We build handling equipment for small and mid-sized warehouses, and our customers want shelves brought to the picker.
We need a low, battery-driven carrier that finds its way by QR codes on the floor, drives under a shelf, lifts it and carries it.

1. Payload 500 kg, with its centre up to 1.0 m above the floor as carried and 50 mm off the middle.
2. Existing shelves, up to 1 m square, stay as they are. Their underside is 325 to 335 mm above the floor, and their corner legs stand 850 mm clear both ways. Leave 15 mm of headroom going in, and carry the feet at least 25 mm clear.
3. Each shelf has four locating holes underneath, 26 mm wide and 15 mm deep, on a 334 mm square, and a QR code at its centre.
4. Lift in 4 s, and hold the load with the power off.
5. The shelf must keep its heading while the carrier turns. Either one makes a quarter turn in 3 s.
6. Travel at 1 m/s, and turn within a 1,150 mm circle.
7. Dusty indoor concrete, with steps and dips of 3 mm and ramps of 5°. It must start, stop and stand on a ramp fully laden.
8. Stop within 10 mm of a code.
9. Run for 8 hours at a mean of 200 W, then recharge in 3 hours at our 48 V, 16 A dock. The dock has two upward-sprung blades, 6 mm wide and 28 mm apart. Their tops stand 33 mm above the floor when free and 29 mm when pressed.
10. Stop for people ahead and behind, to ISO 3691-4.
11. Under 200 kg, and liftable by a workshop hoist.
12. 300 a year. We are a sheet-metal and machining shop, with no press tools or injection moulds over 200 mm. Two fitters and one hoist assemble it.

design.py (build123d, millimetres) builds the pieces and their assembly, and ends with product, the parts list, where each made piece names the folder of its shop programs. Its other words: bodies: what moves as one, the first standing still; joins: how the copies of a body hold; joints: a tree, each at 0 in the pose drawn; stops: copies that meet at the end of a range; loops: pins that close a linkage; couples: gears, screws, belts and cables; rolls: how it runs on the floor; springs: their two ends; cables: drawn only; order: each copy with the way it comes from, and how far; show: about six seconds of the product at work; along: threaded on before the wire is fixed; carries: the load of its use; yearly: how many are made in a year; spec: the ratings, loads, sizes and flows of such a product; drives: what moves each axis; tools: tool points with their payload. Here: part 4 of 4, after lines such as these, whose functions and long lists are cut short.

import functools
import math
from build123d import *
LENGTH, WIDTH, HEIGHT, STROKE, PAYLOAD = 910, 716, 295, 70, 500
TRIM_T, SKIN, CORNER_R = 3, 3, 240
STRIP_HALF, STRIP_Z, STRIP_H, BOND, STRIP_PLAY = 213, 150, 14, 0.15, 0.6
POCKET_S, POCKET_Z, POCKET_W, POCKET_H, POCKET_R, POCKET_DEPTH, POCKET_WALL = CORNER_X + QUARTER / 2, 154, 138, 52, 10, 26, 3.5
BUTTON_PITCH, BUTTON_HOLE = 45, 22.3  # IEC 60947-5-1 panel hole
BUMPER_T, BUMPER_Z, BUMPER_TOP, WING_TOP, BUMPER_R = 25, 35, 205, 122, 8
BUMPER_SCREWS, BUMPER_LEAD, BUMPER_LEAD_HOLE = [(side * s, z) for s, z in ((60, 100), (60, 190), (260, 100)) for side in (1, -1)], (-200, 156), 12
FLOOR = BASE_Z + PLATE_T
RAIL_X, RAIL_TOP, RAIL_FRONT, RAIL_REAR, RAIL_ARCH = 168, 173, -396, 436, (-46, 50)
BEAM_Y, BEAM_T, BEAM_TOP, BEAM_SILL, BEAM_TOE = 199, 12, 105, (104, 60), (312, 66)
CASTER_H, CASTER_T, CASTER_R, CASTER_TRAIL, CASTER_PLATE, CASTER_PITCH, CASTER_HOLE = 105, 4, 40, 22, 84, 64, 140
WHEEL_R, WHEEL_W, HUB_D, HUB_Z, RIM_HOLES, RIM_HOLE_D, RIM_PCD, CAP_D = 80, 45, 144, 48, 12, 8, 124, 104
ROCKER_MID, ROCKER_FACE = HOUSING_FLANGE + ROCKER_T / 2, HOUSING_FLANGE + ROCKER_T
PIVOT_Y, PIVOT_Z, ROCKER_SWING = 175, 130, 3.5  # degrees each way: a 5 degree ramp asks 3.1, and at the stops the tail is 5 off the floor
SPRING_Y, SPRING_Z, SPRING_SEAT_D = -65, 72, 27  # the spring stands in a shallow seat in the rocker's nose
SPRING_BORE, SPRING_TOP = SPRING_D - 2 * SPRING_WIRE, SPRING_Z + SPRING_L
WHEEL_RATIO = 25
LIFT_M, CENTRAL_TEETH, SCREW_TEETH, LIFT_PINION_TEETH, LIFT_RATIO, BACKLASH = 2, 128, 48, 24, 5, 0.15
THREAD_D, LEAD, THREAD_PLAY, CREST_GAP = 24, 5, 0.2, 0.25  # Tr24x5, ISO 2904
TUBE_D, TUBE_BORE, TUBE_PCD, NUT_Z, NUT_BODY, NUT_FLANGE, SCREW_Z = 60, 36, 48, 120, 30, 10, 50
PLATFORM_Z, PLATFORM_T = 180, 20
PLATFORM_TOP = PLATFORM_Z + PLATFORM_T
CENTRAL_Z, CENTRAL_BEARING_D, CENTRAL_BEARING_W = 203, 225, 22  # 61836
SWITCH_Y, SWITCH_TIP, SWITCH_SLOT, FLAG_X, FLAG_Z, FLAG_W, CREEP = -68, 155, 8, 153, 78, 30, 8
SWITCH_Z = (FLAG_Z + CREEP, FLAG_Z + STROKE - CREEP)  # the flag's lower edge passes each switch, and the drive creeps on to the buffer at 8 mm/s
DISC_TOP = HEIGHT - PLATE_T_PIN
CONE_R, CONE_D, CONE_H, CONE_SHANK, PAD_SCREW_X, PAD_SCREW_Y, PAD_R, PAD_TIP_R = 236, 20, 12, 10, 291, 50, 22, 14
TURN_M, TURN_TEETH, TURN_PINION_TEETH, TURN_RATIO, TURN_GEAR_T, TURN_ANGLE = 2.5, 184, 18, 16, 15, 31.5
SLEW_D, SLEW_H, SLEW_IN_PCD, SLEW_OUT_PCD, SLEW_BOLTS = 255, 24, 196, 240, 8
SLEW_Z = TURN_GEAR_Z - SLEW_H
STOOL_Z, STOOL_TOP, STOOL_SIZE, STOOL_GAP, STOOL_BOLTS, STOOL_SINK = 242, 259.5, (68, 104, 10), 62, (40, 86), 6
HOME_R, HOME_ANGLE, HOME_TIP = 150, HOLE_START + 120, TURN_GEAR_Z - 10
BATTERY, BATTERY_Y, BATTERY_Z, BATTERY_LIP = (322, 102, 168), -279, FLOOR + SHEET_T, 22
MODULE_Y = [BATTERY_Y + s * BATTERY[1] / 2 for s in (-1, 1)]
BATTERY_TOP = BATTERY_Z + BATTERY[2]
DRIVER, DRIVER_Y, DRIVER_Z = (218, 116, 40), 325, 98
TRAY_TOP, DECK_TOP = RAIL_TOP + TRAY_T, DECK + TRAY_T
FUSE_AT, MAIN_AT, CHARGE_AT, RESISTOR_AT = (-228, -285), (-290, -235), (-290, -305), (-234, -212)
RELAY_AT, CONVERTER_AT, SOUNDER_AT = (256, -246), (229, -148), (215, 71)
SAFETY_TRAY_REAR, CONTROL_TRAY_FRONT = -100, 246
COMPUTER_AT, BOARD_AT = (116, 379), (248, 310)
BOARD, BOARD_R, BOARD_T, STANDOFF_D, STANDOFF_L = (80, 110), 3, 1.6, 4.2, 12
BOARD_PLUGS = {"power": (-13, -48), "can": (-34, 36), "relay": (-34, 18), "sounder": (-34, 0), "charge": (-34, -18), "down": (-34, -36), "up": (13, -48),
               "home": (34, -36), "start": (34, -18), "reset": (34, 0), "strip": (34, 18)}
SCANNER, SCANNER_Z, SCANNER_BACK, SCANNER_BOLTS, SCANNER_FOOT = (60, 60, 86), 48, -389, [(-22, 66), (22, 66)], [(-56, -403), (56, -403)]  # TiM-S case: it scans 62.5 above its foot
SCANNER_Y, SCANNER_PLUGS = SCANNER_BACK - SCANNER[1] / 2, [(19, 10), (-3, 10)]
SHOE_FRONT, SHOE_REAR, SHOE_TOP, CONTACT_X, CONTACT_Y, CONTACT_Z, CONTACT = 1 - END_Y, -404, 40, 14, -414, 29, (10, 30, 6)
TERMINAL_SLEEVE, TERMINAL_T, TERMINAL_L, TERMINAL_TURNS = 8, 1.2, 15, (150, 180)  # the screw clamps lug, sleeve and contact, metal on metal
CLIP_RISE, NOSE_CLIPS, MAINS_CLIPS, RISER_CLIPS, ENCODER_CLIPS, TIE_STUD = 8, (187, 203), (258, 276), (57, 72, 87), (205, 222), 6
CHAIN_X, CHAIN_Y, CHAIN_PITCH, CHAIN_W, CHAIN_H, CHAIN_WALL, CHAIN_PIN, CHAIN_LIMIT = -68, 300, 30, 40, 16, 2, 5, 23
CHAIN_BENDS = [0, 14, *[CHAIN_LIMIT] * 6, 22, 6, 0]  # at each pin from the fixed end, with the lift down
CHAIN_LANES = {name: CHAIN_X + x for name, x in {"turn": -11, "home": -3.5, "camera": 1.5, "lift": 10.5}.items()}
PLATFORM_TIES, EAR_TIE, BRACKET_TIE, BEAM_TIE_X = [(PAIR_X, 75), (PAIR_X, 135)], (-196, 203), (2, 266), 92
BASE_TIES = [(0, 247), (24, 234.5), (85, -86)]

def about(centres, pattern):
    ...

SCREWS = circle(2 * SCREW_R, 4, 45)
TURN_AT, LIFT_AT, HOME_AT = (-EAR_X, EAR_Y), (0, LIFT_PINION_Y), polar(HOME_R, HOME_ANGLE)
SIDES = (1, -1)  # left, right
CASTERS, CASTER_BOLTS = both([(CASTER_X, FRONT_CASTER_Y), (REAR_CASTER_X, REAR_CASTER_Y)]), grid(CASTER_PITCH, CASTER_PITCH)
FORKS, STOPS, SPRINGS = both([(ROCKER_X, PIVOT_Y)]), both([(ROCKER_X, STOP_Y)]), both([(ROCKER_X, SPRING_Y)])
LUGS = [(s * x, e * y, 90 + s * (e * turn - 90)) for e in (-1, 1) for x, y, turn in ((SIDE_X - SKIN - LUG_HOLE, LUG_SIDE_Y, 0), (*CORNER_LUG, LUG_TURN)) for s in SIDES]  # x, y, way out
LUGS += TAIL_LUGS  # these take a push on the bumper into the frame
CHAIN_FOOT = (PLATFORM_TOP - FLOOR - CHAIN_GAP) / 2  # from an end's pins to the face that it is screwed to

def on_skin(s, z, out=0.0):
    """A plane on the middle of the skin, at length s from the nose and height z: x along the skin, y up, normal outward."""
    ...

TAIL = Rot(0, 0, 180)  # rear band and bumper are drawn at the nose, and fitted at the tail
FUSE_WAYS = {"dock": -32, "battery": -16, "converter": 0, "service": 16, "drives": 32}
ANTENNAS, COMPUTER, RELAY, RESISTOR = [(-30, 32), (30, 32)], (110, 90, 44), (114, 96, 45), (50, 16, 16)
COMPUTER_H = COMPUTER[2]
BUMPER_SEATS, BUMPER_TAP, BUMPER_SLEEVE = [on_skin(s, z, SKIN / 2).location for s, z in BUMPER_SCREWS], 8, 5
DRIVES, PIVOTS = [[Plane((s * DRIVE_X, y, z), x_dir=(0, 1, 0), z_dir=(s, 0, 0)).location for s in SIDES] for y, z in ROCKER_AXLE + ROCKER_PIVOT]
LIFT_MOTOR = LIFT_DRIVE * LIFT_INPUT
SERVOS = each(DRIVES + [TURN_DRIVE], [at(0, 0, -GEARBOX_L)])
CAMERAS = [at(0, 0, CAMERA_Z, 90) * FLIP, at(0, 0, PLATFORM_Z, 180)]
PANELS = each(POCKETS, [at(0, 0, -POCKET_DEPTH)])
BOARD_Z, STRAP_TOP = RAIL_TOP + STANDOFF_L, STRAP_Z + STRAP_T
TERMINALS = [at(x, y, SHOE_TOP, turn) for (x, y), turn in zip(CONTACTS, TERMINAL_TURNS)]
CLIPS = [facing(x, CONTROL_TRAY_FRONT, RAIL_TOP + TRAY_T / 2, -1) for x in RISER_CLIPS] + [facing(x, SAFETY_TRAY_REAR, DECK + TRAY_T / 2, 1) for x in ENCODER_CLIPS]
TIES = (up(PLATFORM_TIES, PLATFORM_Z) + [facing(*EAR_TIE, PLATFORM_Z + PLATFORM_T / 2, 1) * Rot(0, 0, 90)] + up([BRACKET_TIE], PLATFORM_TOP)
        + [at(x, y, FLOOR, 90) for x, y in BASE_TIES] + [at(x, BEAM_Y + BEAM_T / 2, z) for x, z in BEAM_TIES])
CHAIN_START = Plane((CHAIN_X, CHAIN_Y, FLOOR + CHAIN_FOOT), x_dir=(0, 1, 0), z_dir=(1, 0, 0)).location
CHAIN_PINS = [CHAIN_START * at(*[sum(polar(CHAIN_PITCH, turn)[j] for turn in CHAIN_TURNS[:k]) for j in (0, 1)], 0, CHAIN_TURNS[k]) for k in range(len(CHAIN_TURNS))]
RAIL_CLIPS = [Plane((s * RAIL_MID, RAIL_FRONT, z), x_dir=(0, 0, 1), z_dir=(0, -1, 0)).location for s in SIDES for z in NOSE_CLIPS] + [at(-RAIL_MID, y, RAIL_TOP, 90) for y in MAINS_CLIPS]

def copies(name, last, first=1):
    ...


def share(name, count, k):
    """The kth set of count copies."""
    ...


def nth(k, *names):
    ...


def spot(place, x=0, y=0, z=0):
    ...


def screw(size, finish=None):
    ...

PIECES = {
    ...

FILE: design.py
    **{name: screw(f"ISO4762 {size}") for size, names in {
        "M8x12": ("Caster screw, thread lock", "Home flag screw, thread lock"), "M8x25": ("Rocker plate screw, thread lock",), "M6x16": ("End screw, thread lock", "Hub screw, thread lock"),
        "M6x20": ("Lift nut bolt, thread lock", "Lift motor screw, thread lock"), "M6x25": ("Lift gearbox screw, thread lock", "Slewing bearing screw, thread lock"),
        "M6x30": ("Spindle screw", "Band screw", "Stool screw, thread lock", "Spring cap screw, thread lock"), "M6x80": ("Shell screw", "Stop screw, thread lock"), "M5x10": ("Bracket screw, thread lock", "Duct screw, nylon patch"),
        "M5x12": ("Limit flag screw, thread lock", "Tray post screw, thread lock", "Terminal screw, nylon patch", "Shoe screw, nylon patch"),
        "M5x20": ("Servo motor screw, thread lock", "Bushing screw, thread lock", "Turn gearbox screw, thread lock"), "M5x55": ("Wheel gearbox screw",), "M4x8": ("Unit screw, nylon patch",),
        "M4x10": ("Floor camera screw, thread lock", "Driver screw, thread lock"), "M4x12": ("Tray screw, thread lock", "Battery strap screw, thread lock", "Chain bracket screw, thread lock"),
        "M4x20": ("Shelf camera screw",), "M3x6": ("Board screw",)}.items() for name in names},
}

X, Y, Z = (1, 0, 0), (0, 1, 0), (0, 0, 1)
BELOW = (0, 0, -1)
NAMES = ("left", "right")
hinge = lambda name, on, where, axis, **more: {"name": name, "type": "hinge", "on": on, "moves": name, "at": where, "axis": axis, **more}
put = lambda names, way=Z, travel=60, **more: {"put": [names] if isinstance(names, str) else names, "from": way, "travel": travel, **more}
first = lambda name: {"put": [name]}
group = lambda name, *steps: {"group": name, "steps": list(steps)}
back = lambda way: tuple(-v for v in way)

bodies, joints, joins, couples, stops, springs, drives = {"frame": ["Base plate-1"]}, [], [], [], [], [], []
joins += [[piece, "Base plate-1", "weld"] for piece in copies("Rail", 2) + copies("Cross wall", 2) + copies("Caster bridge", 2) + nth(0, "Cross beam", "Battery tray")]  # MIG fillet welds
joins += [[wall, side, "weld"] for wall in copies("Cross wall", 2) + ["Cross beam-1"] for side in copies("Rail", 2)] + [nth(k, "Caster bridge", "Rail") + ["weld"] for k in range(2)]
caster = lambda k: [put(nth(k, "Caster plate", "Caster fork", "Caster wheel"), BELOW, 90), put(share("Caster screw, thread lock", 4, k), BELOW, 100)]
order = [first("Base plate-1"), put(nth(0, "Cross beam", "Battery tray")), put(copies("Rail", 2), travel=110), put(copies("Cross wall", 2), travel=150), put(copies("Caster bridge", 2), travel=150), *caster(0), *caster(2),
         *[group(f"screw base {k + 1}", first(f"Screw base-{k + 1}"), put(f"Grease nipple-{k + 1}", (-math.copysign(1, x), 0, 0), 10)) for k, (x, _) in enumerate(SCREWS)],
         *[put(f"@screw base {k}", travel=150) for k in range(1, 5)], put(copies("Seat screw, thread lock", 16), BELOW, 25), put(copies("Lift nut", 4)), put(copies("Lift nut bolt, thread lock", 16), travel=25),
         put(copies("Guide foot", 2), travel=150), put(copies("Guide post", 2), travel=150), put(copies("Lift buffer", 2), travel=145),
         put(copies("Tie mount", len(TIES), 5) + copies("Rail clip", 6, 5), travel=15), put(copies("Rail clip", 4), back(Y), 15),
         put(copies("Battery pad", 6, 5), back(X), 15), put(copies("Battery pad", 8, 7), X, 15), put("Sounder-1", travel=20), put(copies("Unit screw, nylon patch", 18, 17), travel=15),
         group("floor camera", first("Camera bracket-1"), put("Code reader camera-1"), put(copies("Floor camera screw, thread lock", 4), BELOW)),
         put("@floor camera", travel=150), put(copies("Bracket screw, thread lock", 2), travel=20),
         put(copies("Proximity switch", 2), X, 30), put(["Switch nut-2", "Switch nut-4"], X, 80), put(["Switch nut-1", "Switch nut-3"], back(X), 20)]

for k, (side, s) in enumerate(zip(NAMES, SIDES)):
    out, arm, wheel, rotor, rear = (s, 0, 0), f"{side} rocker", f"{side} wheel", f"{side} rotor", 2 * k + 1
    inner, outer = [nth(k + 2 * j, "Wheel bearing inner ring", "Wheel bearing outer ring") for j in (0, 1)]
    bushes = [f"Pivot bush-{k + 1}", f"Pivot bush-{k + 3}"]
    bodies[arm] = (nth(k, "Rocker", "Rocker plate", "Bearing housing", "Outer spacer", "Bearing retainer", "Axle seal", "Wheel gearbox housing", "Servo motor stator") + bushes + [inner[1], outer[1]] + nth(rear, "Caster plate")
                   + share("Wheel gearbox screw", 4, k) + share("Servo motor screw, thread lock", 4, k) + share("Rocker plate screw, thread lock", 2, k) + share("Caster screw, thread lock", 4, rear))
    bodies[wheel] = nth(k, "Tyre", "Wheel hub", "Hub cap", "Axle", "Inner spacer", "Axle circlip", "Wheel gearbox output") + [inner[0], outer[0]] + share("Hub screw, thread lock", 6, k) + share("Hub cap screw, nylon patch", 3, k)
    bodies[rotor] = nth(k, "Servo motor rotor", "Wheel gearbox input")
    joints += [hinge(arm, "frame", spot(PIVOTS[k], z=ROCKER_MID), X, range=[-ROCKER_SWING, ROCKER_SWING], holds_by="load"),  # the floor sets it: off 0 only at a dip, step or ramp
               hinge(wheel, arm, spot(DRIVES[k], z=ROCKER_MID), X), hinge(rotor, arm, spot(SERVOS[k], z=-40), X)]
    couples += [{"follows": rotor, "drive": wheel, "ratio": WHEEL_RATIO, "between": nth(k, "Wheel gearbox input", "Wheel gearbox output"), "unit": True}]
    stops += [{"joint": arm, "at": way * ROCKER_SWING, "between": [f"Rocker-{k + 1}", buffer]} for way, buffer in zip(SIDES, share("Rocker buffer", 2, k))]
    springs += [{"copy": f"Rocker spring-{k + 1}", "from": ["frame", (*SPRINGS[k], SPRING_TOP)], "to": [arm, (*SPRINGS[k], SPRING_Z)]}]
    drives += [{"joint": wheel, "by": nth(k, "Servo motor stator", "Servo motor rotor"), "rated": 29, "peak": 70, "speed": 720, "brake": True}]
    joins += [[bush, f"Rocker-{k + 1}", "press"] for bush in bushes] + [[bearing[0], f"Axle-{k + 1}", "press"] for bearing in (inner, outer)]  # H7 bores and a k6 seat, drawn at their nominal sizes
    joins += [[buffer, f"Stop sleeve-{k + 1}", "press"] for buffer in share("Rocker buffer", 2, k)]
    joins += [nth(k, "Axle seal", "Bearing housing") + ["press"], nth(k, "Tyre", "Wheel hub") + ["overmould"], nth(k, "Axle circlip", "Axle") + ["snap"]]
    order += [put(f"Servo driver-{k + 1}", back(out), 20), put(share("Driver screw, thread lock", 4, k), back(out), 20),
              group(wheel, first(f"Wheel hub-{k + 1}"), put(f"Tyre-{k + 1}", out, 50)),  # the tyre is moulded on the hub, not slid on
              group(f"{side} drive", first(f"Rocker-{k + 1}"), put(bushes[0], back(out), 30), put(bushes[1], out, 20), put(f"Bearing housing-{k + 1}", back(out), 55), put(outer, back(out), 60), put(f"Axle seal-{k + 1}", out, 15),
                    put(f"Axle-{k + 1}", out, 65), put(nth(k, "Inner spacer", "Outer spacer"), back(out), 45), put(inner, back(out), 25), put(f"Axle circlip-{k + 1}", back(out), 12), put(f"Bearing retainer-{k + 1}", back(out), 12),
                    put(nth(k, "Wheel gearbox housing", "Wheel gearbox output", "Wheel gearbox input"), back(out), 40), put(share("Wheel gearbox screw", 4, k), out, 95),
                    put(nth(k, "Servo motor stator", "Servo motor rotor"), back(out), 40), put(share("Servo motor screw, thread lock", 4, k), back(out), 130),
                    put(f"@{wheel}", out, 40), put(share("Hub screw, thread lock", 6, k), out, 50), put(f"Hub cap-{k + 1}", out, 10), put(share("Hub cap screw, nylon patch", 3, k), out, 15),
                    put(f"Rocker plate-{k + 1}", BELOW, 20), put(share("Rocker plate screw, thread lock", 2, k), BELOW, 30),
                    put(f"Pivot fork-{k + 1}", BELOW, 60), put(f"Pivot pin-{k + 1}", out, 70), put(f"Pivot clip-{k + 1}", back(Y), 25)),
              put(f"@{side} drive", out, 320), put(share("Base screw, thread lock", 4, k), BELOW, 25), *caster(rear),
              put(f"Rocker buffer-{2 * k + 1}", out, 50), put(f"Stop sleeve-{k + 1}", travel=50), put(f"Rocker buffer-{2 * k + 2}", travel=15), put(f"End washer-{k + 8}", travel=15), put(f"Stop screw, thread lock-{k + 1}", travel=85)]

for k, ((x, y), carrier) in enumerate(zip(CASTERS, ("frame", "left rocker", "frame", "right rocker"))):
    bodies[f"caster {k + 1} swivel"], bodies[f"caster {k + 1} wheel"] = nth(k, "Caster fork"), nth(k, "Caster wheel")
    joints += [hinge(f"caster {k + 1} swivel", carrier, (x, y, CASTER_H - 10), Z), hinge(f"caster {k + 1} wheel", f"caster {k + 1} swivel", (x, y + CASTER_TRAIL, CASTER_R), X)]

bodies["lift"] = (nth(0, "Platform", "Spindle", "Spindle ring", "Central bearing inner ring", "Slewing bearing inner ring", "Lift gearbox housing", "Lift motor stator", "Limit flag", "Motor stool", "Turn gearbox housing", "Well liner",
                      "Pinion bearing outer ring", "Chain bracket", "Chain moving end")
                  + copies("Tie mount", 4) + copies("Chain bracket screw, thread lock", 2) + copies("Chain screw, nylon patch", 4, 3)
                  + ["Servo motor stator-3", "Proximity switch-3", "Switch nut-5", "Switch nut-6", "Code reader camera-2"] + share("Servo motor screw, thread lock", 4, 2) + copies("Linear bushing", 2) + copies("Limit flag screw, thread lock", 2)
                  + copies("Bushing screw, thread lock", 8) + copies("Spindle screw", 6) + copies("Slewing bearing screw, thread lock", SLEW_BOLTS) + copies("Stool dowel", 2) + copies("Sleeve screw, nylon patch", 8)
                  + [copy for name in ("Thrust bearing housing ring", "Screw bearing outer ring", "Lift gearbox screw, thread lock", "Lift motor screw, thread lock", "Stool screw, thread lock", "Turn gearbox screw, thread lock", "Well sleeve", "Well screw, nylon patch", "Shelf camera screw",
                                       "Dust sleeve") for copy in copies(name, 4)])
joints += [{"name": "lift", "type": "slide", "on": "frame", "moves": "lift", "at": (0, 0, PLATFORM_Z), "axis": Z, "range": [0, STROKE]}]
stops += [{"joint": "lift", "at": 0, "between": ["Linear bushing-1", "Lift buffer-1"]}, {"joint": "lift", "at": STROKE, "between": ["Linear bushing-1", "Lift buffer-3"]}]
LINKS = [f"Chain {side} link-{k}" for k in range(1, len(CHAIN_PINS) // 2 + 1) for side in ("outer", "inner")]
CHAIN_BODIES, CHAIN_CLOSES = ["frame", *[f"chain link {k + 1}" for k in range(len(LINKS))], "lift"], 8  # the links hang from both ends, and meet at this pin
bodies.update({name: [link] for name, link in zip(CHAIN_BODIES[1:], LINKS)})
chain_pin = lambda k, name, on, axis: hinge(name, on, spot(CHAIN_PINS[k]), axis, range=[-CHAIN_BENDS[k] - 0.5, CHAIN_LIMIT - CHAIN_BENDS[k] + 0.5])  # from straight to R75, with the stops' play
joints += [chain_pin(k, CHAIN_BODIES[k + 1], CHAIN_BODIES[k], X) for k in range(CHAIN_CLOSES)] + [chain_pin(k, *CHAIN_BODIES[k:k + 2], back(X)) for k in range(len(LINKS), CHAIN_CLOSES, -1)]
loops = [{"between": CHAIN_BODIES[CHAIN_CLOSES:CHAIN_CLOSES + 2], "at": spot(CHAIN_PINS[CHAIN_CLOSES]), "axis": X}]
for k, where in enumerate(SCREWS):
    name = f"screw {k + 1}"
    bodies[name] = nth(k, "Lead screw", "Screw gear", "Gear key", "Thrust bearing shaft ring", "Screw bearing inner ring", "End washer", "End screw, thread lock")
    joints += [hinge(name, "lift", (*where, PLATFORM_TOP - 6), Z)]
    joins += [nth(k, "Screw bearing outer ring") + ["Platform-1", "press"]]
    order += [put(f"Lead screw-{k + 1}", travel=115, lead=LEAD, at=(*where, SCREW_Z)), put(nth(k, "Thrust bearing shaft ring", "Thrust bearing housing ring"))]
bodies["central gear"], bodies["lift rotor"] = nth(0, "Central gear", "Central bearing outer ring"), nth(0, "Lift motor rotor", "Lift gearbox input")
bodies["lift pinion"] = nth(0, "Lift pinion", "Lift gearbox output") + nth(4, "End washer", "End screw, thread lock")
bodies["turntable"] = (nth(0, "Turntable disc", "Turntable gear", "Slewing bearing outer ring", "Home flag screw, thread lock", "Centre ring", "Disc skirt") + share("Slewing bearing screw, thread lock", SLEW_BOLTS, 1) + copies("Disc dowel", 2)
                       + copies("Disc screw, thread lock", 6) + copies("Centre ring screw, thread lock", 6) + copies("Pin plate", 4) + copies("Cone pin", 4) + copies("Pin plate screw, thread lock", 8))
bodies["turn pinion"], bodies["turn rotor"] = nth(0, "Turn pinion", "Turn gearbox output", "Pinion bearing inner ring"), ["Servo motor rotor-3", "Turn gearbox input-1"]
joints += [hinge("central gear", "lift", (0, 0, CENTRAL_Z + 11), Z), hinge("lift pinion", "lift", (*LIFT_AT, PLATFORM_Z), Z), hinge("lift rotor", "lift", spot(LIFT_MOTOR, z=-40), Y),
           hinge("turntable", "lift", (0, 0, SLEW_Z + 13), Z), hinge("turn pinion", "lift", (*TURN_AT, STOOL_Z), Z), hinge("turn rotor", "lift", spot(SERVOS[2], z=-40), Z)]
couples += [{"follows": "screw 1", "drive": "lift", "ratio": 360 / LEAD, "between": ["Lead screw-1", "Lift nut-1"]},
            {"follows": "central gear", "drive": "screw 1", "ratio": -SCREW_TEETH / CENTRAL_TEETH, "between": ["Central gear-1", "Screw gear-1"]},
            *[{"follows": f"screw {k}", "drive": "central gear", "ratio": -CENTRAL_TEETH / SCREW_TEETH, "between": [f"Screw gear-{k}", "Central gear-1"]} for k in (2, 3, 4)],
            {"follows": "lift pinion", "drive": "central gear", "ratio": -CENTRAL_TEETH / LIFT_PINION_TEETH, "between": ["Lift pinion-1", "Central gear-1"]},
            {"follows": "lift rotor", "drive": "lift pinion", "ratio": LIFT_RATIO, "between": nth(0, "Lift gearbox input", "Lift gearbox output"), "unit": True},
            {"follows": "turn pinion", "drive": "turntable", "ratio": -TURN_TEETH / TURN_PINION_TEETH, "between": nth(0, "Turn pinion", "Turntable gear")},
            {"follows": "turn rotor", "drive": "turn pinion", "ratio": TURN_RATIO, "between": nth(0, "Turn gearbox input", "Turn gearbox output"), "unit": True}]
# Lift: 2.39 N m x 10 through Tr24x5 at 28% in all. Turntable: 1.27 N m x 164 at 89%; its peak is the gearbox's limit.
drives += [{"joint": "lift", "by": nth(0, "Lift motor stator", "Lift motor rotor"), "rated": 8400, "peak": 16000, "speed": 24, "brake": True},
           {"joint": "turntable", "by": nth(2, "Servo motor stator", "Servo motor rotor"), "rated": 185, "peak": 400, "speed": 110, "brake": True}]
joins += [["Central bearing inner ring-1", "Spindle-1", "press"], ["Central bearing outer ring-1", "Central gear-1", "press"]]  # the spindle's k6 seat is drawn at its nominal size
joins += [[f"Lift buffer-{k + 1}", f"Guide post-{k % 2 + 1}", "press"] for k in range(4)] + [[pin, "Turntable disc-1", "press"] for pin in copies("Cone pin", 4)]  # rubber buffers are stretched on, pins pressed in

joins += [[pin, "Platform-1", "press"] for pin in copies("Stool dowel", 2)] + [[pin, "Turntable gear-1", "press"] for pin in copies("Disc dowel", 2)]  # m6 dowels in reamed holes, drawn at their nominal sizes
joins += [nth(0, "Pinion bearing inner ring", "Turn pinion") + ["press"], nth(0, "Disc skirt", "Turntable disc") + ["glue"]]
joins += [[standoff, "Control tray-1", "press"] for standoff in copies("Board standoff", 4)]  # self-clinching
joins += [[clip, "Control tray-1" if k < len(RISER_CLIPS) else "Safety tray-1", "clamp"] for k, clip in enumerate(copies("Cable clip", len(CLIPS)))] + [[clip, f"Rail-{1 + (k > 1)}", "clamp"] for k, clip in enumerate(copies("Rail clip", len(RAIL_CLIPS)))]
joins += [[piece, "Shell-1", "glue"] for piece in nth(0, "Slot liner", "Light diffuser", "LED strip") + copies("Button pocket", 2)] + [[boss, "Cover-1", "glue"] for boss in copies("Cover boss", 4)]
joins += [[foam, holder, "glue"] for foam, holder in zip(copies("Battery pad", 8), sorted(2 * copies("Battery strap", 2) + 2 * copies("Rail", 2)))]
SKIN_LUGS = {"Front band-1": copies("Band lug", 4) + copies("Band lug", 12, 11), "Rear band-1": copies("Band lug", 10, 5), "Shell-1": copies("Shell lug", 10)}
SKIN_NUTS = {"Front band-1": ["Trim nut-1", "Trim nut-6"], "Rear band-1": ["Trim nut-2", "Trim nut-5"], "Shell-1": [f"Trim nut-{k}" for k in (3, 4, 7, 8)]}
joins += [[lug, skin, "weld"] for skin, lugs in SKIN_LUGS.items() for lug in lugs] + [[nut, skin, "press"] for skin, nuts in SKIN_NUTS.items() for nut in nuts]  # TIG welds; self-clinching nuts
fittings = lambda skin: [first(skin), put(SKIN_LUGS[skin], travel=40), put(SKIN_NUTS[skin][:len(SKIN_NUTS[skin]) // 2], back(X), 10), put(SKIN_NUTS[skin][len(SKIN_NUTS[skin]) // 2:], X, 10)]
PANEL_OUT = [tuple(panel.z_axis.direction) for panel in PANELS]
PANEL_PARTS = (copies("Push button", 2) + ["Emergency stop button-1"], ["Push button-3", "Service socket-1", "Emergency stop button-2"])
order += [
    group("spindle", first("Spindle-1"), put(nth(0, "Central bearing inner ring", "Central bearing outer ring"), BELOW, 35), put("Central gear-1", travel=45)),
    group("turn drive", first("Motor stool-1"), put(nth(0, "Pinion bearing inner ring", "Pinion bearing outer ring"), BELOW, 65), put("Turn pinion-1", travel=35),
          put(nth(0, "Turn gearbox housing", "Turn gearbox output", "Turn gearbox input"), BELOW, 90), put(copies("Turn gearbox screw, thread lock", 4), travel=30),
          put(nth(2, "Servo motor stator", "Servo motor rotor"), BELOW, 40), put(share("Servo motor screw, thread lock", 4, 2), BELOW, 130)),
    group("platform", first("Platform-1"), put(copies("Stool dowel", 2), travel=20), put(nth(0, "Lift gearbox housing", "Lift gearbox output", "Lift gearbox input"), BELOW), put(copies("Lift gearbox screw, thread lock", 4), travel=35),
          put(nth(0, "Lift motor stator", "Lift motor rotor"), Y, 45), put(copies("Lift motor screw, thread lock", 4), Y, 160), put("Spindle ring-1", travel=10), put("@spindle"), put(copies("Spindle screw", 6), BELOW, 35),
          put("Lift pinion-1", travel=35), put("End washer-5", travel=20), put("End screw, thread lock-5", travel=30), put(copies("Linear bushing", 2), BELOW, 20), put(copies("Bushing screw, thread lock", 8), BELOW, 60),
          put("Limit flag-1", BELOW, 20), put(copies("Limit flag screw, thread lock", 2), BELOW, 20), put("Code reader camera-2", BELOW, 25), put(copies("Shelf camera screw", 4), travel=70),
          put("Proximity switch-3", travel=50), put("Switch nut-6", travel=60), put("Switch nut-5", BELOW, 25), {"put": ["@turn drive"], "path": [(0, 0, 12), (-90, 0, 0)]},
          put(copies("Stool screw, thread lock", 4), BELOW, 35), put(copies("Dust sleeve", 4), BELOW, 20), put(copies("Sleeve screw, nylon patch", 8), BELOW, 105),
          put(copies("Tie mount", 2), BELOW, 15), put("Tie mount-3", Y, 15)),
    put("@platform", travel=230), *[put(nth(k, "Screw bearing inner ring", "Screw bearing outer ring"), travel=40) for k in range(4)],
    put(copies("Seat screw, thread lock", 26, 17), BELOW, 25),  # from below, once the bushings have drawn the guide posts into line
    group("cable chain", first("Chain bracket-1"), put("Tie mount-4", BELOW, 15), put(["Chain fixed end-1", *LINKS, "Chain moving end-1"], BELOW, 20), put(copies("Chain screw, nylon patch", 4, 3), BELOW, 15)),
    put("@cable chain", travel=210), put(copies("Chain bracket screw, thread lock", 2) + copies("Chain screw, nylon patch", 2), travel=15),
    {"put": copies("Gear key", 4), "path": [(5, 0, 0), (0, 0, 25)]}, put(copies("Screw gear", 4), travel=35), put(copies("Lift buffer", 4, 3), travel=10),
    put(copies("End washer", 4) + copies("End washer", 7, 6), travel=20), put(copies("End screw, thread lock", 4) + copies("End screw, thread lock", 7, 6), travel=30),
    *[group(f"battery strap {k + 1}", first(f"Battery strap-{k + 1}"), put(share("Battery pad", 2, k), BELOW, 20)) for k in range(2)],
    put("@battery strap 2", travel=30), put(share("Battery strap screw, thread lock", 2, 1), travel=20), put("Cross duct-1", travel=30), put(copies("Cross duct screw, nylon patch", 2), travel=40),
    group("turntable gear", first("Turntable gear-1"), put(copies("Disc dowel", 2), travel=15), put(nth(0, "Slewing bearing inner ring", "Slewing bearing outer ring"), BELOW, 20),
          put(share("Slewing bearing screw, thread lock", SLEW_BOLTS, 1) + ["Home flag screw, thread lock-1"], BELOW, 40)),
    put("@turntable gear", travel=50), put(copies("Slewing bearing screw, thread lock", SLEW_BOLTS), travel=55), put("Well liner-1", travel=90), put(copies("Well sleeve", 4), travel=100), put(copies("Well screw, nylon patch", 4), travel=100),
    group("charging shoe", first("Charging shoe-1"), put(copies("Charging contact", 2), BELOW, 20), put(copies("Terminal sleeve", 2), travel=15), put(copies("Ring terminal", 2), travel=10),
          put(copies("Terminal screw, nylon patch", 2), travel=20)), put("@charging shoe", travel=30), put(copies("Shoe screw, nylon patch", 2), travel=20),
    group("scanner", first("Scanner bracket-1"), put("Laser scanner-1", back(Y), 30), put(copies("Scanner screw, nylon patch", 2), Y, 15)), put("@scanner", travel=100), put(copies("Bracket screw, thread lock", 4, 3), travel=20),
    group("power tray", first("Power tray-1"), put(nth(0, "Fuse block", "Precharge resistor") + copies("Contactor", 2), travel=20), put(copies("Unit screw, nylon patch", 8), travel=15)),
    group("safety tray", first("Safety tray-1"), put(nth(0, "Safety relay", "Converter"), travel=20), put(copies("Unit screw, nylon patch", 12, 9), travel=15), put(copies("Cable clip", 5, 4), Y, 15)),
    group("control tray", first("Control tray-1"), put(copies("Board standoff", 4), BELOW, 15), put(nth(0, "IO board", "Navigation computer"), travel=20),
          put(copies("Board screw", 4) + copies("Unit screw, nylon patch", 16, 13), travel=15), put(copies("Antenna", 2), travel=15), put(copies("Cable clip", 3), back(Y), 15)),
    {"put": ["@power tray"], "path": [(0, 0, 2), (-150, 0, 0)]}, {"put": ["@safety tray"], "path": [(0, 0, 2), (150, 0, 0)]},
    put(copies("Spacer", 5), travel=20), put(copies("Cover post", 4), travel=20), put(copies("Spring post", 2), travel=50), put(copies("Base screw, thread lock", 14, 9), BELOW, 25),
    put(copies("Rocker spring", 2), travel=75), put(copies("Spring cap", 2), travel=15), put(copies("Spring cap screw, thread lock", 2), travel=35), put("@control tray", travel=120),
    put(copies("Tray screw, thread lock", 2) + copies("Tray post screw, thread lock", 5), travel=20),
    put(copies("Wiring duct", 2), travel=130), put(copies("Duct screw, nylon patch", 4), travel=40),
    group("front band", *fittings("Front band-1")), group("rear band", *fittings("Rear band-1")), put("@front band", travel=270), put("@rear band", travel=270), put(copies("Band screw", 2), travel=40),
    *[group(f"button panel {k + 1}", first(f"Button pocket-{k + 1}"), put(parts, PANEL_OUT[k], 70), put(share("Button nut", 3, k), back(PANEL_OUT[k]), 40)) for k, parts in enumerate(PANEL_PARTS)],
    group("shell", *fittings("Shell-1"), put("Slot liner-1", Y, 30), put("Light diffuser-1", back(Y), 20), put("LED strip-1", Y, 20), *[put(f"@button panel {k + 1}", way, 80) for k, way in enumerate(PANEL_OUT)],
          put("Tail bumper-1", Y, 20), *[put(f"Bumper screw, nylon patch-{k + 1}", back(tuple((TAIL * seat).z_axis.direction)), 15) for k, seat in enumerate(BUMPER_SEATS)]),
    put("@shell", travel=240), put(copies("Shell screw", len(LUGS)), travel=85),
    *[step for k, s in enumerate(SIDES) for step in (put(f"Arch trim-{k + 1}", (s, 0, 0), 10), put(share("Trim screw, nylon patch", 4, k), (s, 0, 0), 10))],
    {"put": ["Battery-2"], "path": [(0, -BATTERY[1], 0), (0, 0, 260)]}, put("Battery-1", travel=260), put("@battery strap 1", travel=110), put(copies("Battery strap screw, thread lock", 2), travel=20),
    group("disc", first("Turntable disc-1"), put("Disc skirt-1", BELOW, 20), put(copies("Pin plate", 4) + ["Centre ring-1"], travel=15),
          put(copies("Cone pin", 4) + copies("Pin plate screw, thread lock", 8) + copies("Centre ring screw, thread lock", 6), travel=20)),
    put("@disc", travel=90), put(copies("Disc screw, thread lock", 6), travel=30),
    group("cover", first("Cover-1"), put(copies("Cover boss", 4), BELOW, 80)), put("@cover", travel=90), put(copies("Cover screw, nylon patch", 4), travel=45)]


def bent(d, way, flexing=0):
    """A way of corners, each bent to 3.2 diameters, or 7.5 at the first ones that flex: the corner's number, a point and the direction there."""
    points = [Vector(p) for p in way]
    ways = [(b - a).normalized() for a, b in zip(points, points[1:])]
    through = [(0, points[0], ways[0])]
    for k, (p, u, v) in enumerate(zip(points[1:], ways, ways[1:]), 1):
        reach = (7.5 if k <= flexing else 3.2) * d * max(math.tan(math.radians(u.get_angle(v)) / 2), 0.25)
        through += [(k, q, w) for q, w in ((p - u * reach, u), (p + v * reach, v)) if (q - points[0]).length > 1]
    return through + [(len(ways), points[-1], ways[-1])]


def cable(d, colour, through):
    return {"d": d, "finish": f"{colour} rubber", "through": [[body, [round(c, 2) for c in p], [round(c, 3) for c in u]] for body, p, u in through]}


def lead(d, colour, *way, moving="frame", flexing=0):
    """A cable whose first point goes with the moving body."""
    return cable(d, colour, [("frame" if k else moving, p, u) for k, p, u in bent(d, way, flexing)])


def chained(d, colour, name, upper, lower):
    """A cable along the lift, through its lane of the chain, and on along the frame."""
    x = CHAIN_LANES[name] - CHAIN_X
    links = [(body, spot(pin, CHAIN_PITCH / 2, 0, x), -pin.x_axis.direction) for body, pin in zip(CHAIN_BODIES[1:-1], CHAIN_PINS)]
    return cable(d, colour, [("lift", p, u) for _, p, u in bent(d, [*upper, spot(CHAIN_PINS[-1], CHAIN_PITCH / 2, 0, x)])] + links[::-1]
                 + [("frame", p, u) for _, p, u in bent(d, [spot(CHAIN_START, -CHAIN_PITCH / 2, 0, x), *lower])])


def over(start, end, z):
    """Up from one terminal, across at height z and down to the next."""
    return start, (*start[:2], z), (*end[:2], z), end


plug = lambda name: (*about([BOARD_AT], [BOARD_PLUGS[name]])[0], BOARD_Z + BOARD_T)
plus = lambda way: (FUSE_AT[0] - 15, FUSE_AT[1] + FUSE_WAYS[way], DECK_TOP + 32)
minus = lambda way: (FUSE_AT[0] + 15, *plus(way)[1:])
stud = lambda where, y, x=0, z=0: (where[0] + x, where[1] + y, DECK_TOP + 52 + z)
coil = lambda where, x=17, z=46: (where[0] + x, where[1], DECK_TOP + z)
resistor = lambda x: (RESISTOR_AT[0] + x, RESISTOR_AT[1], DECK_TOP + RESISTOR[2])
rail_24 = lambda x, y: (*about([CONVERTER_AT], [(x, y)])[0], DECK_TOP + 32)
relay = lambda x, y: (*about([RELAY_AT], [(x, y)])[0], DECK_TOP + RELAY[2])
port = lambda x, y: (*about([COMPUTER_AT], [(x, y)])[0], TRAY_TOP + COMPUTER_H)
pack = lambda k, x, y, z=14: (x, MODULE_Y[k] + y, BATTERY_TOP + z)
beside = lambda terminal, x=0, y=0, z=0: (terminal[0] + x, terminal[1] + y, terminal[2] + z)
drop = lambda end, z: ((*end[:2], z), end)
rise = lambda start, z: (start, (*start[:2], z))
LOW_Z, TOP_Z, SOCKET_X, COMPUTER_FRONT = RAIL_TOP + 11, RAIL_TOP + 22, RAIL_X - DRIVER[2] - 8, COMPUTER_AT[1] - COMPUTER[1] / 2  # the ducts' cables lie in two layers
NOSE_Y, MAINS_Z, RISER_Y, ENCODER_Y, PACK_Z = RAIL_FRONT - CLIP_RISE, RAIL_TOP + CLIP_RISE, CONTROL_TRAY_FRONT - CLIP_RISE, SAFETY_TRAY_REAR + CLIP_RISE, BATTERY_TOP + 14
CROSS_LOW, CROSS_TOP, MAINS_X, LINK_Y = STRAP_TOP + 11, STRAP_TOP + 22, SOCKET_X - 22.5, DRIVER_Y + 91
CHAIN_LOW, CHAIN_TOP, UNDER_Z, BEAM_TIE_Z = FLOOR + CHAIN_FOOT, PLATFORM_TOP - CHAIN_FOOT, PLATFORM_Z - CLIP_RISE, BEAM_SILL[1] + CLIP_RISE
lane = lambda x, z, start=-196, end=205: ((x, start, z), (x, end, z))
across = lambda y, z, start, end: ((start, y, z), (end, y, z))
over_pack = lambda terminal, y, lands: (*rise(terminal, CROSS_TOP), *across(y, CROSS_TOP, 172, -200), (-222, lands, TOP_Z))
to_board = lambda x, name, z, start=-196: (*lane(x, TOP_Z, start), (x, 240, z), *drop(plug(name), z))
to_computer = lambda x, y, z: ((x, y, z), (x, COMPUTER_FRONT, z))
to_driver = lambda s, x, y, z, height: ((s * x, y, z), (s * x, y, height), (s * SOCKET_X, y, height))
from_camera = lambda x: ((x, RISER_Y, 200), (x + 9, 290, 200), (x + 9, COMPUTER_FRONT, 200))
under_platform = lambda name, start: ((CHAIN_LANES[name], start, UNDER_Z), (CHAIN_LANES[name], 185, UNDER_Z), (CHAIN_LANES[name], 235, CHAIN_TOP))
along_base = lambda name, y, x: ((CHAIN_LANES[name], y, CHAIN_LOW), (x, y, CHAIN_LOW))
button = lambda k, x, depth, z: (spot(PANELS[k], x, 0, -depth), spot(PANELS[k], x, 0, -depth - 13), spot(PANELS[k], x, z - POCKET_Z, -depth - 13))
crimp = lambda k: spot(TERMINALS[k], TERMINAL_L, 0, 2.8)
CRIMP_Z, SWITCH_TAIL = crimp(0)[2], SWITCH_TIP + 92
TURN_PLUG, LIFT_PLUG, EAR_LANE = spot(SERVOS[2], 36, 0, -103), spot(LIFT_MOTOR, 46, 0, -133), EAR_TIE[1] + CLIP_RISE
scanner = lambda k: (SCANNER[0] / 2 + 11, SCANNER_Y + SCANNER_PLUGS[k][0], SCANNER_Z + SCANNER_PLUGS[k][1])
bumper = lambda inward: spot(TAIL * on_skin(*BUMPER_LEAD, SKIN / 2).location, z=-inward)
# 48 V: two battery modules of 20 Ah in parallel, each with its own fuse, switched on by the start button through their BMS -> 60 A fuse -> main contactor
#   -> two dual drivers (2 x 25 A, 60 A peak) -> return bar -> modules.
#   A 100 ohm resistor across the contactor charges the drivers' capacitors; the contactor closes 2 s later, on under 1 V.
#   Left driver: left wheel motor (11 A, 33 peak) and lift motor (20 A, 45 peak). Right driver: right wheel motor and turntable motor (11 A, 33 peak each).
#   One hybrid cable takes each motor's phases, brake and encoder to its driver channel and brake output. The drivers ramp the wheels at 1 m/s2 at most.
#   Laden on a ramp they keep to 0.3 m/s, start at 0.1 m/s2 and stop at 0.3, quick stops included: the computer sets this over CAN, by the codes 1 m before and past each ramp.
#   It first slows them at 1 m/s2, and sets the gentler start and stop only once they are down to 0.3 m/s.
# Charge, 16 A: plus contact -> charge contactor -> 20 A fuse -> battery; minus contact -> return bar. The contacts are dead off the dock.
#   The service socket reaches the battery through a 20 A fuse of its own, past the contactor: a hand charger wakes a flat pack and feeds the converter.
# 24 V, 5 A: 5 A fuse -> converter -> computer (which feeds both cameras and the scanner through their cables), I/O board and safety relay.
#   I/O board inputs: start, reset, lift down, lift up, turntable home, relay state. Outputs: light strip, sounder, button lamps, charge contactor coil.
#   Both lift switches' signals also pass straight over its tracks, and on through the relay state's cable, to the safety relay.
# Stop circuit: one cable from the safety relay to each driver carries its 24 V logic supply, quick stop, both safe-torque-off channels and the brakes' supply.
#   Either stop button: quick stop at 1 m/s2 (0.3 laden on a ramp), braking into the battery; 1.1 s later torque and brake supply are cut, and then the main contactor drops.
#   Its mirror contact is read back, and only the reset button arms the relay again.
#   Scanner's near field, or the tail's bumper: the same stop with the contactor left shut; the robot drives on by itself 2 s after the way is clear.
#   With a stop button latched, the rear push button frees the wheel brakes while it is held.
# Speed watch, without the computer: each wheel motor's safety encoder has a cable of its own to the safety relay, which feeds it and reads speed and direction.
#   The relay picks the scanner's field over two channels: the short one, for dock and shelf legs, only while both wheels run under 0.1 m/s; else one that covers the stop, 0.9 m at full speed.
#   Over 1.1 m/s forward, 0.1 m/s backward or 0.3 m/s at a wheel in a turn on the spot, or on an encoder's fault, it stops the robot as a stop button does.
#   While either lift switch is clear of the flag, it does the same if a wheel rolls back over 5 mm more than the other rolls forward: no reversing with a shelf.
#   It takes the switches for faulty if the lower one sees the flag and the upper one doesn't, or if they differ for over 5 s.
# CAN: computer -> I/O board, front module -> rear module (with the power switch line), and left driver -> right driver.
# Red and black leads are single cores; all other cables carry their own return. Cables are tied into the ducts' slots and the clips, and end in locking plugs or booted lugs.
# The cables in the chain and those to the rockers are of chain grade. Only there do they flex; everywhere else they are tied to the lift or to the frame.
cables = [
    lead(6, "red", pack(0, -158, -12), (-205, MODULE_Y[0] - 12, PACK_Z), *drop(beside(plus("battery"), y=-3.2), PACK_Z)),
    lead(6, "black", pack(0, -158, 0), (-180, MODULE_Y[0], PACK_Z), *drop(beside(minus("battery"), -2), PACK_Z)),
    lead(6, "red", pack(1, -158, 0, 6), (-196, -232, 203), *drop(beside(plus("battery"), y=3.2), 203)),
    lead(6, "black", pack(1, -158, -12, 6), (-186, -242, 198), beside(minus("battery"), 27, 0, -2), beside(minus("battery"), 5, 0, -2)),
    lead(7, "red", *over(plus("drives"), stud(MAIN_AT, -12), TOP_Z)),
    lead(7, "red", *rise(stud(MAIN_AT, 12), TOP_Z), (-290, MAINS_CLIPS[1], TOP_Z), (-215, MAINS_CLIPS[1], MAINS_Z), (-140, MAINS_CLIPS[1], MAINS_Z), *to_driver(-1, MAINS_X, DRIVER_Y - 10, MAINS_Z, 135)),
    lead(7, "black", *rise(minus("drives"), LOW_Z), *lane(-274, LOW_Z, end=MAINS_CLIPS[0]), (-215, MAINS_CLIPS[0], MAINS_Z), *to_driver(-1, MAINS_X, MAINS_CLIPS[0], MAINS_Z, 135)),
    *[lead(d, colour, (-SOCKET_X, LINK_Y, z), (SOCKET_X, LINK_Y, z)) for d, colour, z in ((7, "red", 55), (7, "black", 65), (4, "violet", 74))],
    *[lead(3, "red", *rise(resistor(x), 168), (-268, MAIN_AT[1] + y, 168), stud(MAIN_AT, y, 5, -3)) for x, y in ((-20, 12), (20, -12))],
    lead(5, "red", crimp(1), (-80, CONTACT_Y, CRIMP_Z), (-146, NOSE_Y, CRIMP_Z), (-146, NOSE_Y, NOSE_CLIPS[0]), (-205, NOSE_Y, NOSE_CLIPS[0]), *drop(stud(CHARGE_AT, -12), NOSE_CLIPS[0])),
    lead(5, "black", crimp(0), (-8, -398, CRIMP_Z), (-100, -396, CRIMP_Z), (-128, NOSE_Y + 2, CRIMP_Z + 6), (-128, NOSE_Y, NOSE_CLIPS[1]), (-213, NOSE_Y, NOSE_CLIPS[1]), (-213, -360, 180), *drop(minus("dock"), 180)),
    lead(5, "red", *over(stud(CHARGE_AT, 12), plus("dock"), 188)),
    lead(4, "red", *rise(plus("service"), LOW_Z), *lane(-300, LOW_Z, plus("service")[1], 262), *button(1, BUTTON_PITCH + 4, 26, LOW_Z)[::-1]),
    lead(4, "black", *rise(minus("service"), LOW_Z), *lane(-283, LOW_Z, -200, 262), *button(1, BUTTON_PITCH - 4, 26, LOW_Z - 2)[::-1]),
    lead(4, "red", *rise(plus("converter"), 173), (-226, -268, 173), (-226, -236, 173), (-185, -206, 173), *across(-206, CROSS_LOW, -185, 185), (185, -206, 174), *drop(rail_24(-30, -10), 174)),
    lead(4, "black", *rise(minus("converter"), 170), (-199, -268, 170), (-185, -213, 170), *across(-213, CROSS_LOW, -185, 192), (192, -213, 170), *drop(rail_24(-28, -30), 170)),
    lead(4, "blue", *over(rail_24(22, -30), relay(-5, 42), 178)),
    lead(4, "blue", *rise(rail_24(26, -19), TOP_Z), *to_board(286, "power", 210, -169)),
    lead(4, "blue", *rise(rail_24(22, 19), LOW_Z), *lane(279, LOW_Z, -129, 188), *to_computer(126, 188, LOW_Z + 6)),
    *[lead(8, "orange", spot(SERVOS[k], 42, 0, -112), (s * 61, 82, WHEEL_R), (s * 66, 136, 48), (s * BEAM_TIE_X, 180, BEAM_TIE_Z), (s * BEAM_TIE_X, 244, BEAM_TIE_Z), (s * SOCKET_X, 244, BEAM_TIE_Z),
           moving=f"{NAMES[k]} rocker", flexing=3) for k, s in enumerate(SIDES)],
    lead(6, "yellow", spot(SERVOS[0], -42, 0, -112), (61, -87, WHEEL_R), (125, -87, 66), (ENCODER_CLIPS[0], ENCODER_Y, 66), (ENCODER_CLIPS[0], ENCODER_Y, 184), *drop(relay(-44, 42), 184), moving="left rocker", flexing=1),
    lead(6, "yellow", spot(SERVOS[1], -42, 0, -112), (-61, -87, WHEEL_R), *across(BASE_TIES[2][1], FLOOR + CLIP_RISE, 55, 110), (160, -90, 54), (ENCODER_CLIPS[1], ENCODER_Y, 54), (ENCODER_CLIPS[1], ENCODER_Y, 184),
         *drop(relay(-20, 42), 184), moving="right rocker", flexing=1),
    chained(8, "orange", "turn", [*rise(TURN_PLUG, 95), (-232, EAR_LANE, 140), *across(EAR_LANE, PLATFORM_Z + PLATFORM_T / 2, -232, CHAIN_LANES["turn"]), (CHAIN_LANES["turn"], 250, CHAIN_TOP)],
            to_driver(-1, -CHAIN_LANES["turn"], 246, CHAIN_LOW, 100)),
    chained(9, "orange", "lift", [LIFT_PLUG, beside(LIFT_PLUG, y=-22), (BRACKET_TIE[0], 290, CHAIN_TOP), *across(226, CHAIN_TOP, BRACKET_TIE[0], CHAIN_LANES["lift"])],
            [*along_base("lift", BASE_TIES[0][1], 40), (95, 260, 57), (SOCKET_X, 260, 57)]),
    chained(5, "green", "camera", [spot(CAMERAS[1], 42, 0, -20), (CHAIN_LANES["camera"], 0, 160), *under_platform("camera", 45)], [*along_base("camera", BASE_TIES[1][1] + 2.3, RISER_CLIPS[1]), *from_camera(RISER_CLIPS[1])]),
    chained(4, "grey", "home", [*rise((*HOME_AT, HOME_TIP - 92), 146), (-112, HOME_AT[1], 146), *under_platform("home", HOME_AT[1])],
            [*along_base("home", BASE_TIES[1][1] - 2.7, RISER_CLIPS[2]), (RISER_CLIPS[2], RISER_Y, 120), *across(RISER_Y, 200, RISER_CLIPS[2], 248), (248, plug("home")[1], 200), *drop(plug("home"), 200)]),
    lead(5, "green", spot(CAMERAS[0], 42, 0, -20), (0, 59, 108), (RISER_CLIPS[0], 59, 99), (RISER_CLIPS[0], RISER_Y, 99), *from_camera(RISER_CLIPS[0])),
    lead(4, "violet", (COMPUTER_AT[0] - COMPUTER[0] / 2, 402, 190), (42, 402, 190), (42, 402, 140), (SOCKET_X, 402, 140)),
    lead(4, "violet", *over(plug("can"), port(46, -38), 238)),
    lead(4, "violet", pack(0, 158, -6), (236, MODULE_Y[0] - 6, PACK_Z), (295, -262, PACK_Z), *lane(295, LOW_Z, -200, 234), *to_computer(140, 234, LOW_Z + 6)),
    lead(4, "violet", pack(1, 158, -6, 6), (188, MODULE_Y[1] - 6, 198), (188, -290, 198), (188, MODULE_Y[0] + 2, PACK_Z), pack(0, 158, 2)),
    lead(6, "green", scanner(0), (146, *scanner(0)[1:]), (146, NOSE_Y, NOSE_CLIPS[0]), (196, NOSE_Y, NOSE_CLIPS[0]), (262, -338, 200), (301, -270, 203), *lane(301, LOW_Z, -215, 249), *to_computer(154, 249, LOW_Z + 6)),
    lead(6, "yellow", scanner(1), (85, *scanner(1)[1:]), (126, NOSE_Y - 4, scanner(1)[2]), (126, NOSE_Y, NOSE_CLIPS[1]), (212, NOSE_Y, NOSE_CLIPS[1]), (224, -350, NOSE_CLIPS[1]), *drop(relay(-30, -40), NOSE_CLIPS[1])),
    lead(4, "yellow", *button(0, 0, 38, 182), *drop(relay(-16, -38), 182)),
    lead(3.5, "yellow", *button(0, BUTTON_PITCH - 4, 30, 182), *drop(relay(-6, -26), 182)),
    lead(5, "yellow", *rise(relay(10, 26), LOW_Z), *lane(284, LOW_Z, -196, 193), (102, 193, LOW_Z), *to_driver(1, 102, 243, LOW_Z, 140)),
    lead(5, "yellow", *over_pack(relay(-30, 33), -186, -198), (-271, -198, TOP_Z), (-271, 262, TOP_Z), (-200, 246, TOP_Z), *to_driver(-1, 102, 243, TOP_Z, 140)),
    lead(4, "yellow", *over_pack(relay(-37, 28), -193, -205), (-277, -205, TOP_Z), (-277, 256, TOP_Z), (-262, 290, TOP_Z + 10), *button(1, 0, 38, TOP_Z + 10)[::-1]),
    lead(4, "yellow", *over_pack(relay(-44, 23), -200, -212), (-282, -212, TOP_Z), (-282, 250, TOP_Z), (-276, 290, TOP_Z + 18), *button(1, -BUTTON_PITCH, 30, TOP_Z + 18)[::-1]),
    lead(4, "yellow", *over_pack(relay(-51, 18), -207, -219), *drop(coil(MAIN_AT), TOP_Z + 8)),
    lead(4, "yellow", *rise(relay(12, 10), LOW_Z), *lane(290, LOW_Z, -202, 228), (208, 228, LOW_Z), (208, 228, BUMPER_LEAD[1]), (208, 385, BUMPER_LEAD[1]), bumper(24), bumper(BUMPER_SLEEVE)),
    lead(4, "grey", *rise(relay(-4, 12), TOP_Z), *to_board(294, "relay", 230, -202)),
    lead(3.5, "grey", coil(CHARGE_AT, 22, 30), coil(CHARGE_AT, 34, 30), *across(-199, DECK_TOP + 30, -262, -185), *across(-199, CROSS_LOW, -185, 190), (226, -195, TOP_Z), *to_board(290, "charge", 220)),
    lead(3.5, "grey", *rise((SOUNDER_AT[0] + 11, SOUNDER_AT[1], FLOOR + 26), 110), (256, SOUNDER_AT[1], 150), (256, SOUNDER_AT[1], LOW_Z + 2), *to_board(274, "sounder", 225, SOUNDER_AT[1])),
    lead(3.5, "grey", *button(0, -BUTTON_PITCH - 4, 30, PACK_Z), (218, MODULE_Y[0] - 13, PACK_Z), pack(0, 158, -13)),
    lead(3.5, "grey", *button(0, -BUTTON_PITCH + 4, 30, 211), (306, -280, 211), *to_board(306, "start", 215, -215)),
    lead(3.5, "grey", *button(0, BUTTON_PITCH + 4, 30, TOP_Z), *to_board(310, "reset", 220, -260)),
    lead(3.5, "grey", on_skin(190, STRIP_Z, -6.5).origin, on_skin(190, STRIP_Z, -20).origin, on_skin(190, 230, -20).origin, (302, -286, 230), *to_board(302, "strip", 225, -222)),
    *[lead(4, "grey", (SWITCH_TAIL, SWITCH_Y, z), (262, SWITCH_Y, z), (262, y, 142), (252, y, TOP_Z - 30), (252, y, TOP_Z), *to_board(x, name, high, y))
      for z, y, x, name, high in zip(SWITCH_Z, (-89, -9), (282, 278), ("down", "up"), (215, 205))],
]

product = {
    "name": "QR code navigation lifting AGV, 500 kg warehouse robot",
    "yearly": 300,
    "pieces": PIECES, "bodies": bodies, "joins": joins, "joints": joints, "loops": loops, "stops": stops, "springs": springs, "couples": couples, "drives": drives, "cables": cables, "order": order,
    "rolls": {"along": back(Y), "wheels": [[f"{side} wheel", f"Tyre-{k + 1}"] for k, side in enumerate(NAMES)] + [[f"caster {k} wheel", f"Caster wheel-{k}"] for k in range(1, 5)]},
    "tools": [{"on": "Turntable disc-1", "at": (0, 0, DISC_TOP), "payload_kg": PAYLOAD}],
    "carries": [{"on": copies("Pin plate", 4), "newtons": round(9.81 * PAYLOAD)}],
    "spec": {"size": [LENGTH + BUMPER_T, WIDTH, HEIGHT + CONE_H], "grams": 160000, "volts": 48, "watts": 200, "run_hours": 8},
    "show": [{"light": True, "seconds": 0.3}, {"move": {"roll": 500}, "seconds": 1.3}, {"move": {"lift": STROKE}, "seconds": 1.6}, {"move": {"turntable": 90}, "seconds": 1.2},
             {"move": {"roll": 1000}, "seconds": 1.3}, {"move": {"lift": 0}, "seconds": 1.3}],
}
